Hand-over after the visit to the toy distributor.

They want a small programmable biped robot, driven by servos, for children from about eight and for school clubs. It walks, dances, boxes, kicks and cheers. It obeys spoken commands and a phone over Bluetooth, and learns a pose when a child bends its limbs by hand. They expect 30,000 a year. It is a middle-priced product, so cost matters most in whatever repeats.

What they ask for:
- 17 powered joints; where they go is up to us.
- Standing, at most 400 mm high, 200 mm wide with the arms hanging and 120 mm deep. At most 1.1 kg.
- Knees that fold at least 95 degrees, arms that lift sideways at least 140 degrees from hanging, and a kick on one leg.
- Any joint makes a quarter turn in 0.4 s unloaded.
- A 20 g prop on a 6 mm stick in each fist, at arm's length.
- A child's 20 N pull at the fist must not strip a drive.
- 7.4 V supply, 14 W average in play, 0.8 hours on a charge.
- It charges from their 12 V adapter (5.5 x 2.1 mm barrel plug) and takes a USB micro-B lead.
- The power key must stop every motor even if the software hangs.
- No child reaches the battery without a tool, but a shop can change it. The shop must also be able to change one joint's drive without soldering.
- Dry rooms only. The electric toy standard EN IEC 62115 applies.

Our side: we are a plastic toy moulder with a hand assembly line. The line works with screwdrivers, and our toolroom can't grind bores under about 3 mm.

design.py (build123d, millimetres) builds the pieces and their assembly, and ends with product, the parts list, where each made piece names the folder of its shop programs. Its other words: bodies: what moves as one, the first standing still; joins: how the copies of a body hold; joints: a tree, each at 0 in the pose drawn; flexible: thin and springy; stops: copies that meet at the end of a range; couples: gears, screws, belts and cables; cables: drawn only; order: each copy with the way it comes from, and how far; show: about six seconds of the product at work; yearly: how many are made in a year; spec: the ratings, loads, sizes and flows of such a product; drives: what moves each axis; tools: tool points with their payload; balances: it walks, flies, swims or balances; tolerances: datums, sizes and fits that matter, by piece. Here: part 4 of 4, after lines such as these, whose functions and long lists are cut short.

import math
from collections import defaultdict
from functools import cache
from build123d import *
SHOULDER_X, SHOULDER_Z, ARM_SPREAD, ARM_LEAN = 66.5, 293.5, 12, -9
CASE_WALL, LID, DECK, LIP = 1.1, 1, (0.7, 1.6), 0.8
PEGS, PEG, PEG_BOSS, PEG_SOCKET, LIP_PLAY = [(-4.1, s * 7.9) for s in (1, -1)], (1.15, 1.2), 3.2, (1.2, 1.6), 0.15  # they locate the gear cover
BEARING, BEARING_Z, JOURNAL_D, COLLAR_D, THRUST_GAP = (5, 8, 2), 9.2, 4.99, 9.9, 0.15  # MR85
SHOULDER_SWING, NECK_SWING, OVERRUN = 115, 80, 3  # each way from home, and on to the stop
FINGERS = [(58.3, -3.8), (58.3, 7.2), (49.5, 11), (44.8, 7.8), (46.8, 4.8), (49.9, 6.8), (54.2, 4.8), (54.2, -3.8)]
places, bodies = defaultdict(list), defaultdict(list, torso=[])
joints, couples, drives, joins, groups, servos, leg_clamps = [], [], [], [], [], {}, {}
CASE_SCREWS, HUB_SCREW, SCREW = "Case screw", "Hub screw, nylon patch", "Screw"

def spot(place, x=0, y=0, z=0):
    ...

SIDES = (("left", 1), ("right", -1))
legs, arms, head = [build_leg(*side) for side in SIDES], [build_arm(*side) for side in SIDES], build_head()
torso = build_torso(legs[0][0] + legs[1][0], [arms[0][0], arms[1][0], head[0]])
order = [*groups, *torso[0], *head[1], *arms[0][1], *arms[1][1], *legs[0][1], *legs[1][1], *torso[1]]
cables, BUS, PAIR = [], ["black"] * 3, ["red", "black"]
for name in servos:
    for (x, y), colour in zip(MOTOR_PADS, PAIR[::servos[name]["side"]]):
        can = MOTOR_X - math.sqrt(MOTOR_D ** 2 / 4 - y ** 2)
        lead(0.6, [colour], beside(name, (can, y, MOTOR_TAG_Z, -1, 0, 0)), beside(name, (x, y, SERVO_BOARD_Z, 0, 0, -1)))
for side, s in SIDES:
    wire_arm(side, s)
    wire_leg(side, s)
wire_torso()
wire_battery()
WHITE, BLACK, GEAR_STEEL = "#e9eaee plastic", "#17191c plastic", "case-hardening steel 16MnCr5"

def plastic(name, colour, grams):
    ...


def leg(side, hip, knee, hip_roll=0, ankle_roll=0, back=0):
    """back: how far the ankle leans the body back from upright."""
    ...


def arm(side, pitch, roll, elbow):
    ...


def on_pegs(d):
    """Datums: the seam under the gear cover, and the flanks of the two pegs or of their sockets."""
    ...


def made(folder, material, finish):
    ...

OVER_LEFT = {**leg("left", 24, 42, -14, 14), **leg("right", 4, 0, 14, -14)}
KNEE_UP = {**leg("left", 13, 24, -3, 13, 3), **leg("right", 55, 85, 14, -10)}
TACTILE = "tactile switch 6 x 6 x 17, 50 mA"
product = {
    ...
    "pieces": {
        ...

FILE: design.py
        "Arm link": made("arm_link", "PA6-GF30", BLACK),
        "Lead clamp": made("lead_clamp", "PA6-GF30", BLACK),
        "Leg clamp": made("leg_clamp", "PA6-GF30", BLACK),
        "Cuff": made("cuff", "ABS", WHITE),
        "Left fingers": made("left_fingers", "ABS", BLACK),
        "Right fingers": made("right_fingers", "ABS", BLACK),
        "Fist liner": made("fist_liner", "TPE", "black rubber"),
        "Left shoe": made("left_shoe", "ABS", WHITE),
        "Right shoe": made("right_shoe", "ABS", WHITE),
        "Left sole": made("left_sole", "ABS", BLACK),
        "Right sole": made("right_sole", "ABS", BLACK),
        "Sole pad": made("sole_pad", "rubber", "black rubber"),
        "Waist": made("waist", "PC-ABS", WHITE),
        "Belly panel": made("belly_panel", "PC", "#08090a plastic"),
        "Bay floor": made("bay_floor", "PC", BLACK),
        "Front frame": made("front_frame", "PC-ABS V0", BLACK),
        "Rear frame": made("rear_frame", "PC-ABS V0", BLACK),
        "Chest plate": made("chest", "ABS", WHITE),
        "Battery door": made("battery_door", "ABS V0", BLACK),
        "Battery pad": made("battery_pad", "foam", "black rubber"),
        "Back cover": made("back_cover", "ABS V0", BLACK),
        "Grommet": made("grommet", "TPE", "black rubber"),
        "Helmet": made("helmet", "ABS", WHITE),
        "Crown": made("crown", "ABS", WHITE),
        "Visor": made("visor", "PC", "#06080f plastic"),
        "Light guide": made("light_guide", "PC", "#1e8fe0 plastic"),
        "Lamp board": made("lamp_board", "FR4", "green"),
        "Main board": made("main_board", "FR4", "green"),
        "Battery socket": plastic("AMASS MR30 socket, 3 pins, 15 A, 30 A peak", "yellow", 1.2),
        "Battery plug": plastic("AMASS MR30 plug, 3 pins, 15 A, 30 A peak", "yellow", 1.2),
        "Bus socket": plastic("Molex Pico-Lock 2.0 header 205338-0004, 4 pins, 5.5 A", "black", 0.2),
        "Bus plug": plastic("Molex Pico-Lock 2.0 plug, 4 pins, 5.5 A", "black", 0.2),
        "Branch socket": plastic("JST XH header, 3 pins, 3 A", "white", 0.3),
        "Branch plug": plastic("JST XH plug, 3 pins, 3 A", "white", 0.3),
        "Small socket": plastic("JST PH header, 2 pins, 2 A", "white", 0.1),
        "Small plug": plastic("JST PH plug, 2 pins, 2 A", "white", 0.15),
        "Charge socket": plastic("upright DC socket 5.5 x 2.1 for boards, 2 A", "black", 1.6),
        "USB socket": {"bought": "USB micro-B socket", "material": "steel", "finish": "nickel", "grams": 0.25},
        "Radio": {"bought": "Bluetooth LE module 10 x 16 x 2.2 with antenna, 3.3 V, 1 mW", "material": "FR4", "finish": "green", "grams": 0.6},
        "Switch": plastic(TACTILE, "black", 0.2),
        "Switch plunger": plastic(TACTILE, "black", 0.17),
        "Light pipe": {"bought": "press-in light pipe 2.8 x 15.9 with crush ribs", "material": "PC", "finish": "clear", "grams": 0.12},
        "Button": made("button", "TPE", WHITE),
        "Battery": {"bought": "lithium polymer battery 2S 7.4 V 2.0 Ah 10C with protection and balancing board and thermistor", "material": "plastic",
                    "finish": "blue plastic", "grams": 90},
        "Speaker": {"bought": "speaker 28 mm 8 ohm 1 W", "material": "steel", "finish": "zinc steel", "grams": 6},
        "Microphone": {"bought": "electret microphone 4 mm in rubber boot", "material": "rubber", "finish": "black rubber", "grams": 0.2},
        CASE_SCREWS: {"bought": "TAPPING 1.6x8", "finish": "blackened steel"},
        SCREW: {"bought": "TAPPING 2x6", "finish": "blackened steel"},
        "Idler screw": {"bought": "TAPPING 2.5x8", "finish": "blackened steel"},
        HUB_SCREW: {"bought": "ISO7045 M2x6", "finish": "blackened steel"},
    },
    "bodies": dict(bodies),
    "joins": joins,
    "joints": joints,
    "stops": [*[{"joint": "neck", "at": end * (NECK_SWING + OVERRUN), "between": ["Helmet-1", "Front frame-1"]} for end in (-1, 1)],
              *[{"joint": f"{side} shoulder pitch", "at": end * (SHOULDER_SWING + OVERRUN) - ARM_LEAN, "between": [f"Shoulder hub-{k}", "Rear frame-1"]}
                for k, (side, _) in enumerate(SIDES, 1) for end in (-1, 1)]],
    "couples": couples,
    "tolerances": {
        **{case: {"datums": on_pegs(PEG[0]), "features": [{"at": [0, 0, DECK[0]], "size": "H8", "position": 0.05},
                                                          *[{"at": flank, "size": [-0.05, 0.02]} for flank in on_pegs(PEG[0])[1:]]]}
           for case in ("Servo case", "Mirrored servo case")},
        "Gear cover": {"datums": on_pegs(PEG_SOCKET[0]), "features": [{"at": [0, 0, BEARING_Z + BEARING[2] / 2], "position": 0.1},
                                                                      {"at": on_pegs(PEG_SOCKET[0])[1], "size": [-0.02, 0.05]}]}},
    "drives": drives,
    "tools": [{"on": f"{side.title()} fingers-1", "at": spot(servos[f"{side} elbow"]["case"], FINGERS[-1][0], 0, 0), "payload_kg": 0.02} for side, _ in SIDES],
    "balances": True,
    "cables": cables,
    "order": order,  # each lead comes with its plugs, and has no step of its own
    "show": [
        {"light": True, "seconds": 0.2},
        {"move": {**leg("left", 28, 52), **leg("right", 28, 52), **arm("left", 42, 4, 80), **arm("right", 60, 8, 85), "neck": -30}, "seconds": 0.7},
        {"move": {**arm("right", 100, -8, -5), "neck": 0}, "seconds": 0.5},
        {"move": {**arm("right", 50, 8, 85), **arm("left", 100, -8, -5), "neck": 30}, "seconds": 0.5},
        {"move": {**OVER_LEFT, **arm("left", 10, 60, 30), **arm("right", 10, 8, 30)}, "seconds": 1},
        {"move": KNEE_UP, "seconds": 0.7},
        {"move": {**leg("left", 13, 24, -3, 13, 6), "right knee": 10, "right ankle pitch": -25}, "seconds": 0.4},
        {"move": KNEE_UP, "seconds": 0.4},
        {"move": OVER_LEFT, "seconds": 0.7},
        {"move": {**leg("left", 0, 0), **leg("right", 0, 0), **arm("left", 10, 135, 15), **arm("right", 10, 135, 15), "neck": 0}, "seconds": 1},
        {"move": {**arm("left", 0, 0, 0), **arm("right", 0, 0, 0)}, "seconds": 0.8}],
    "spec": {"size": [None, 99, 348], "grams": 940, "volts": 7.4, "watts": 14, "run_hours": 0.8},
}
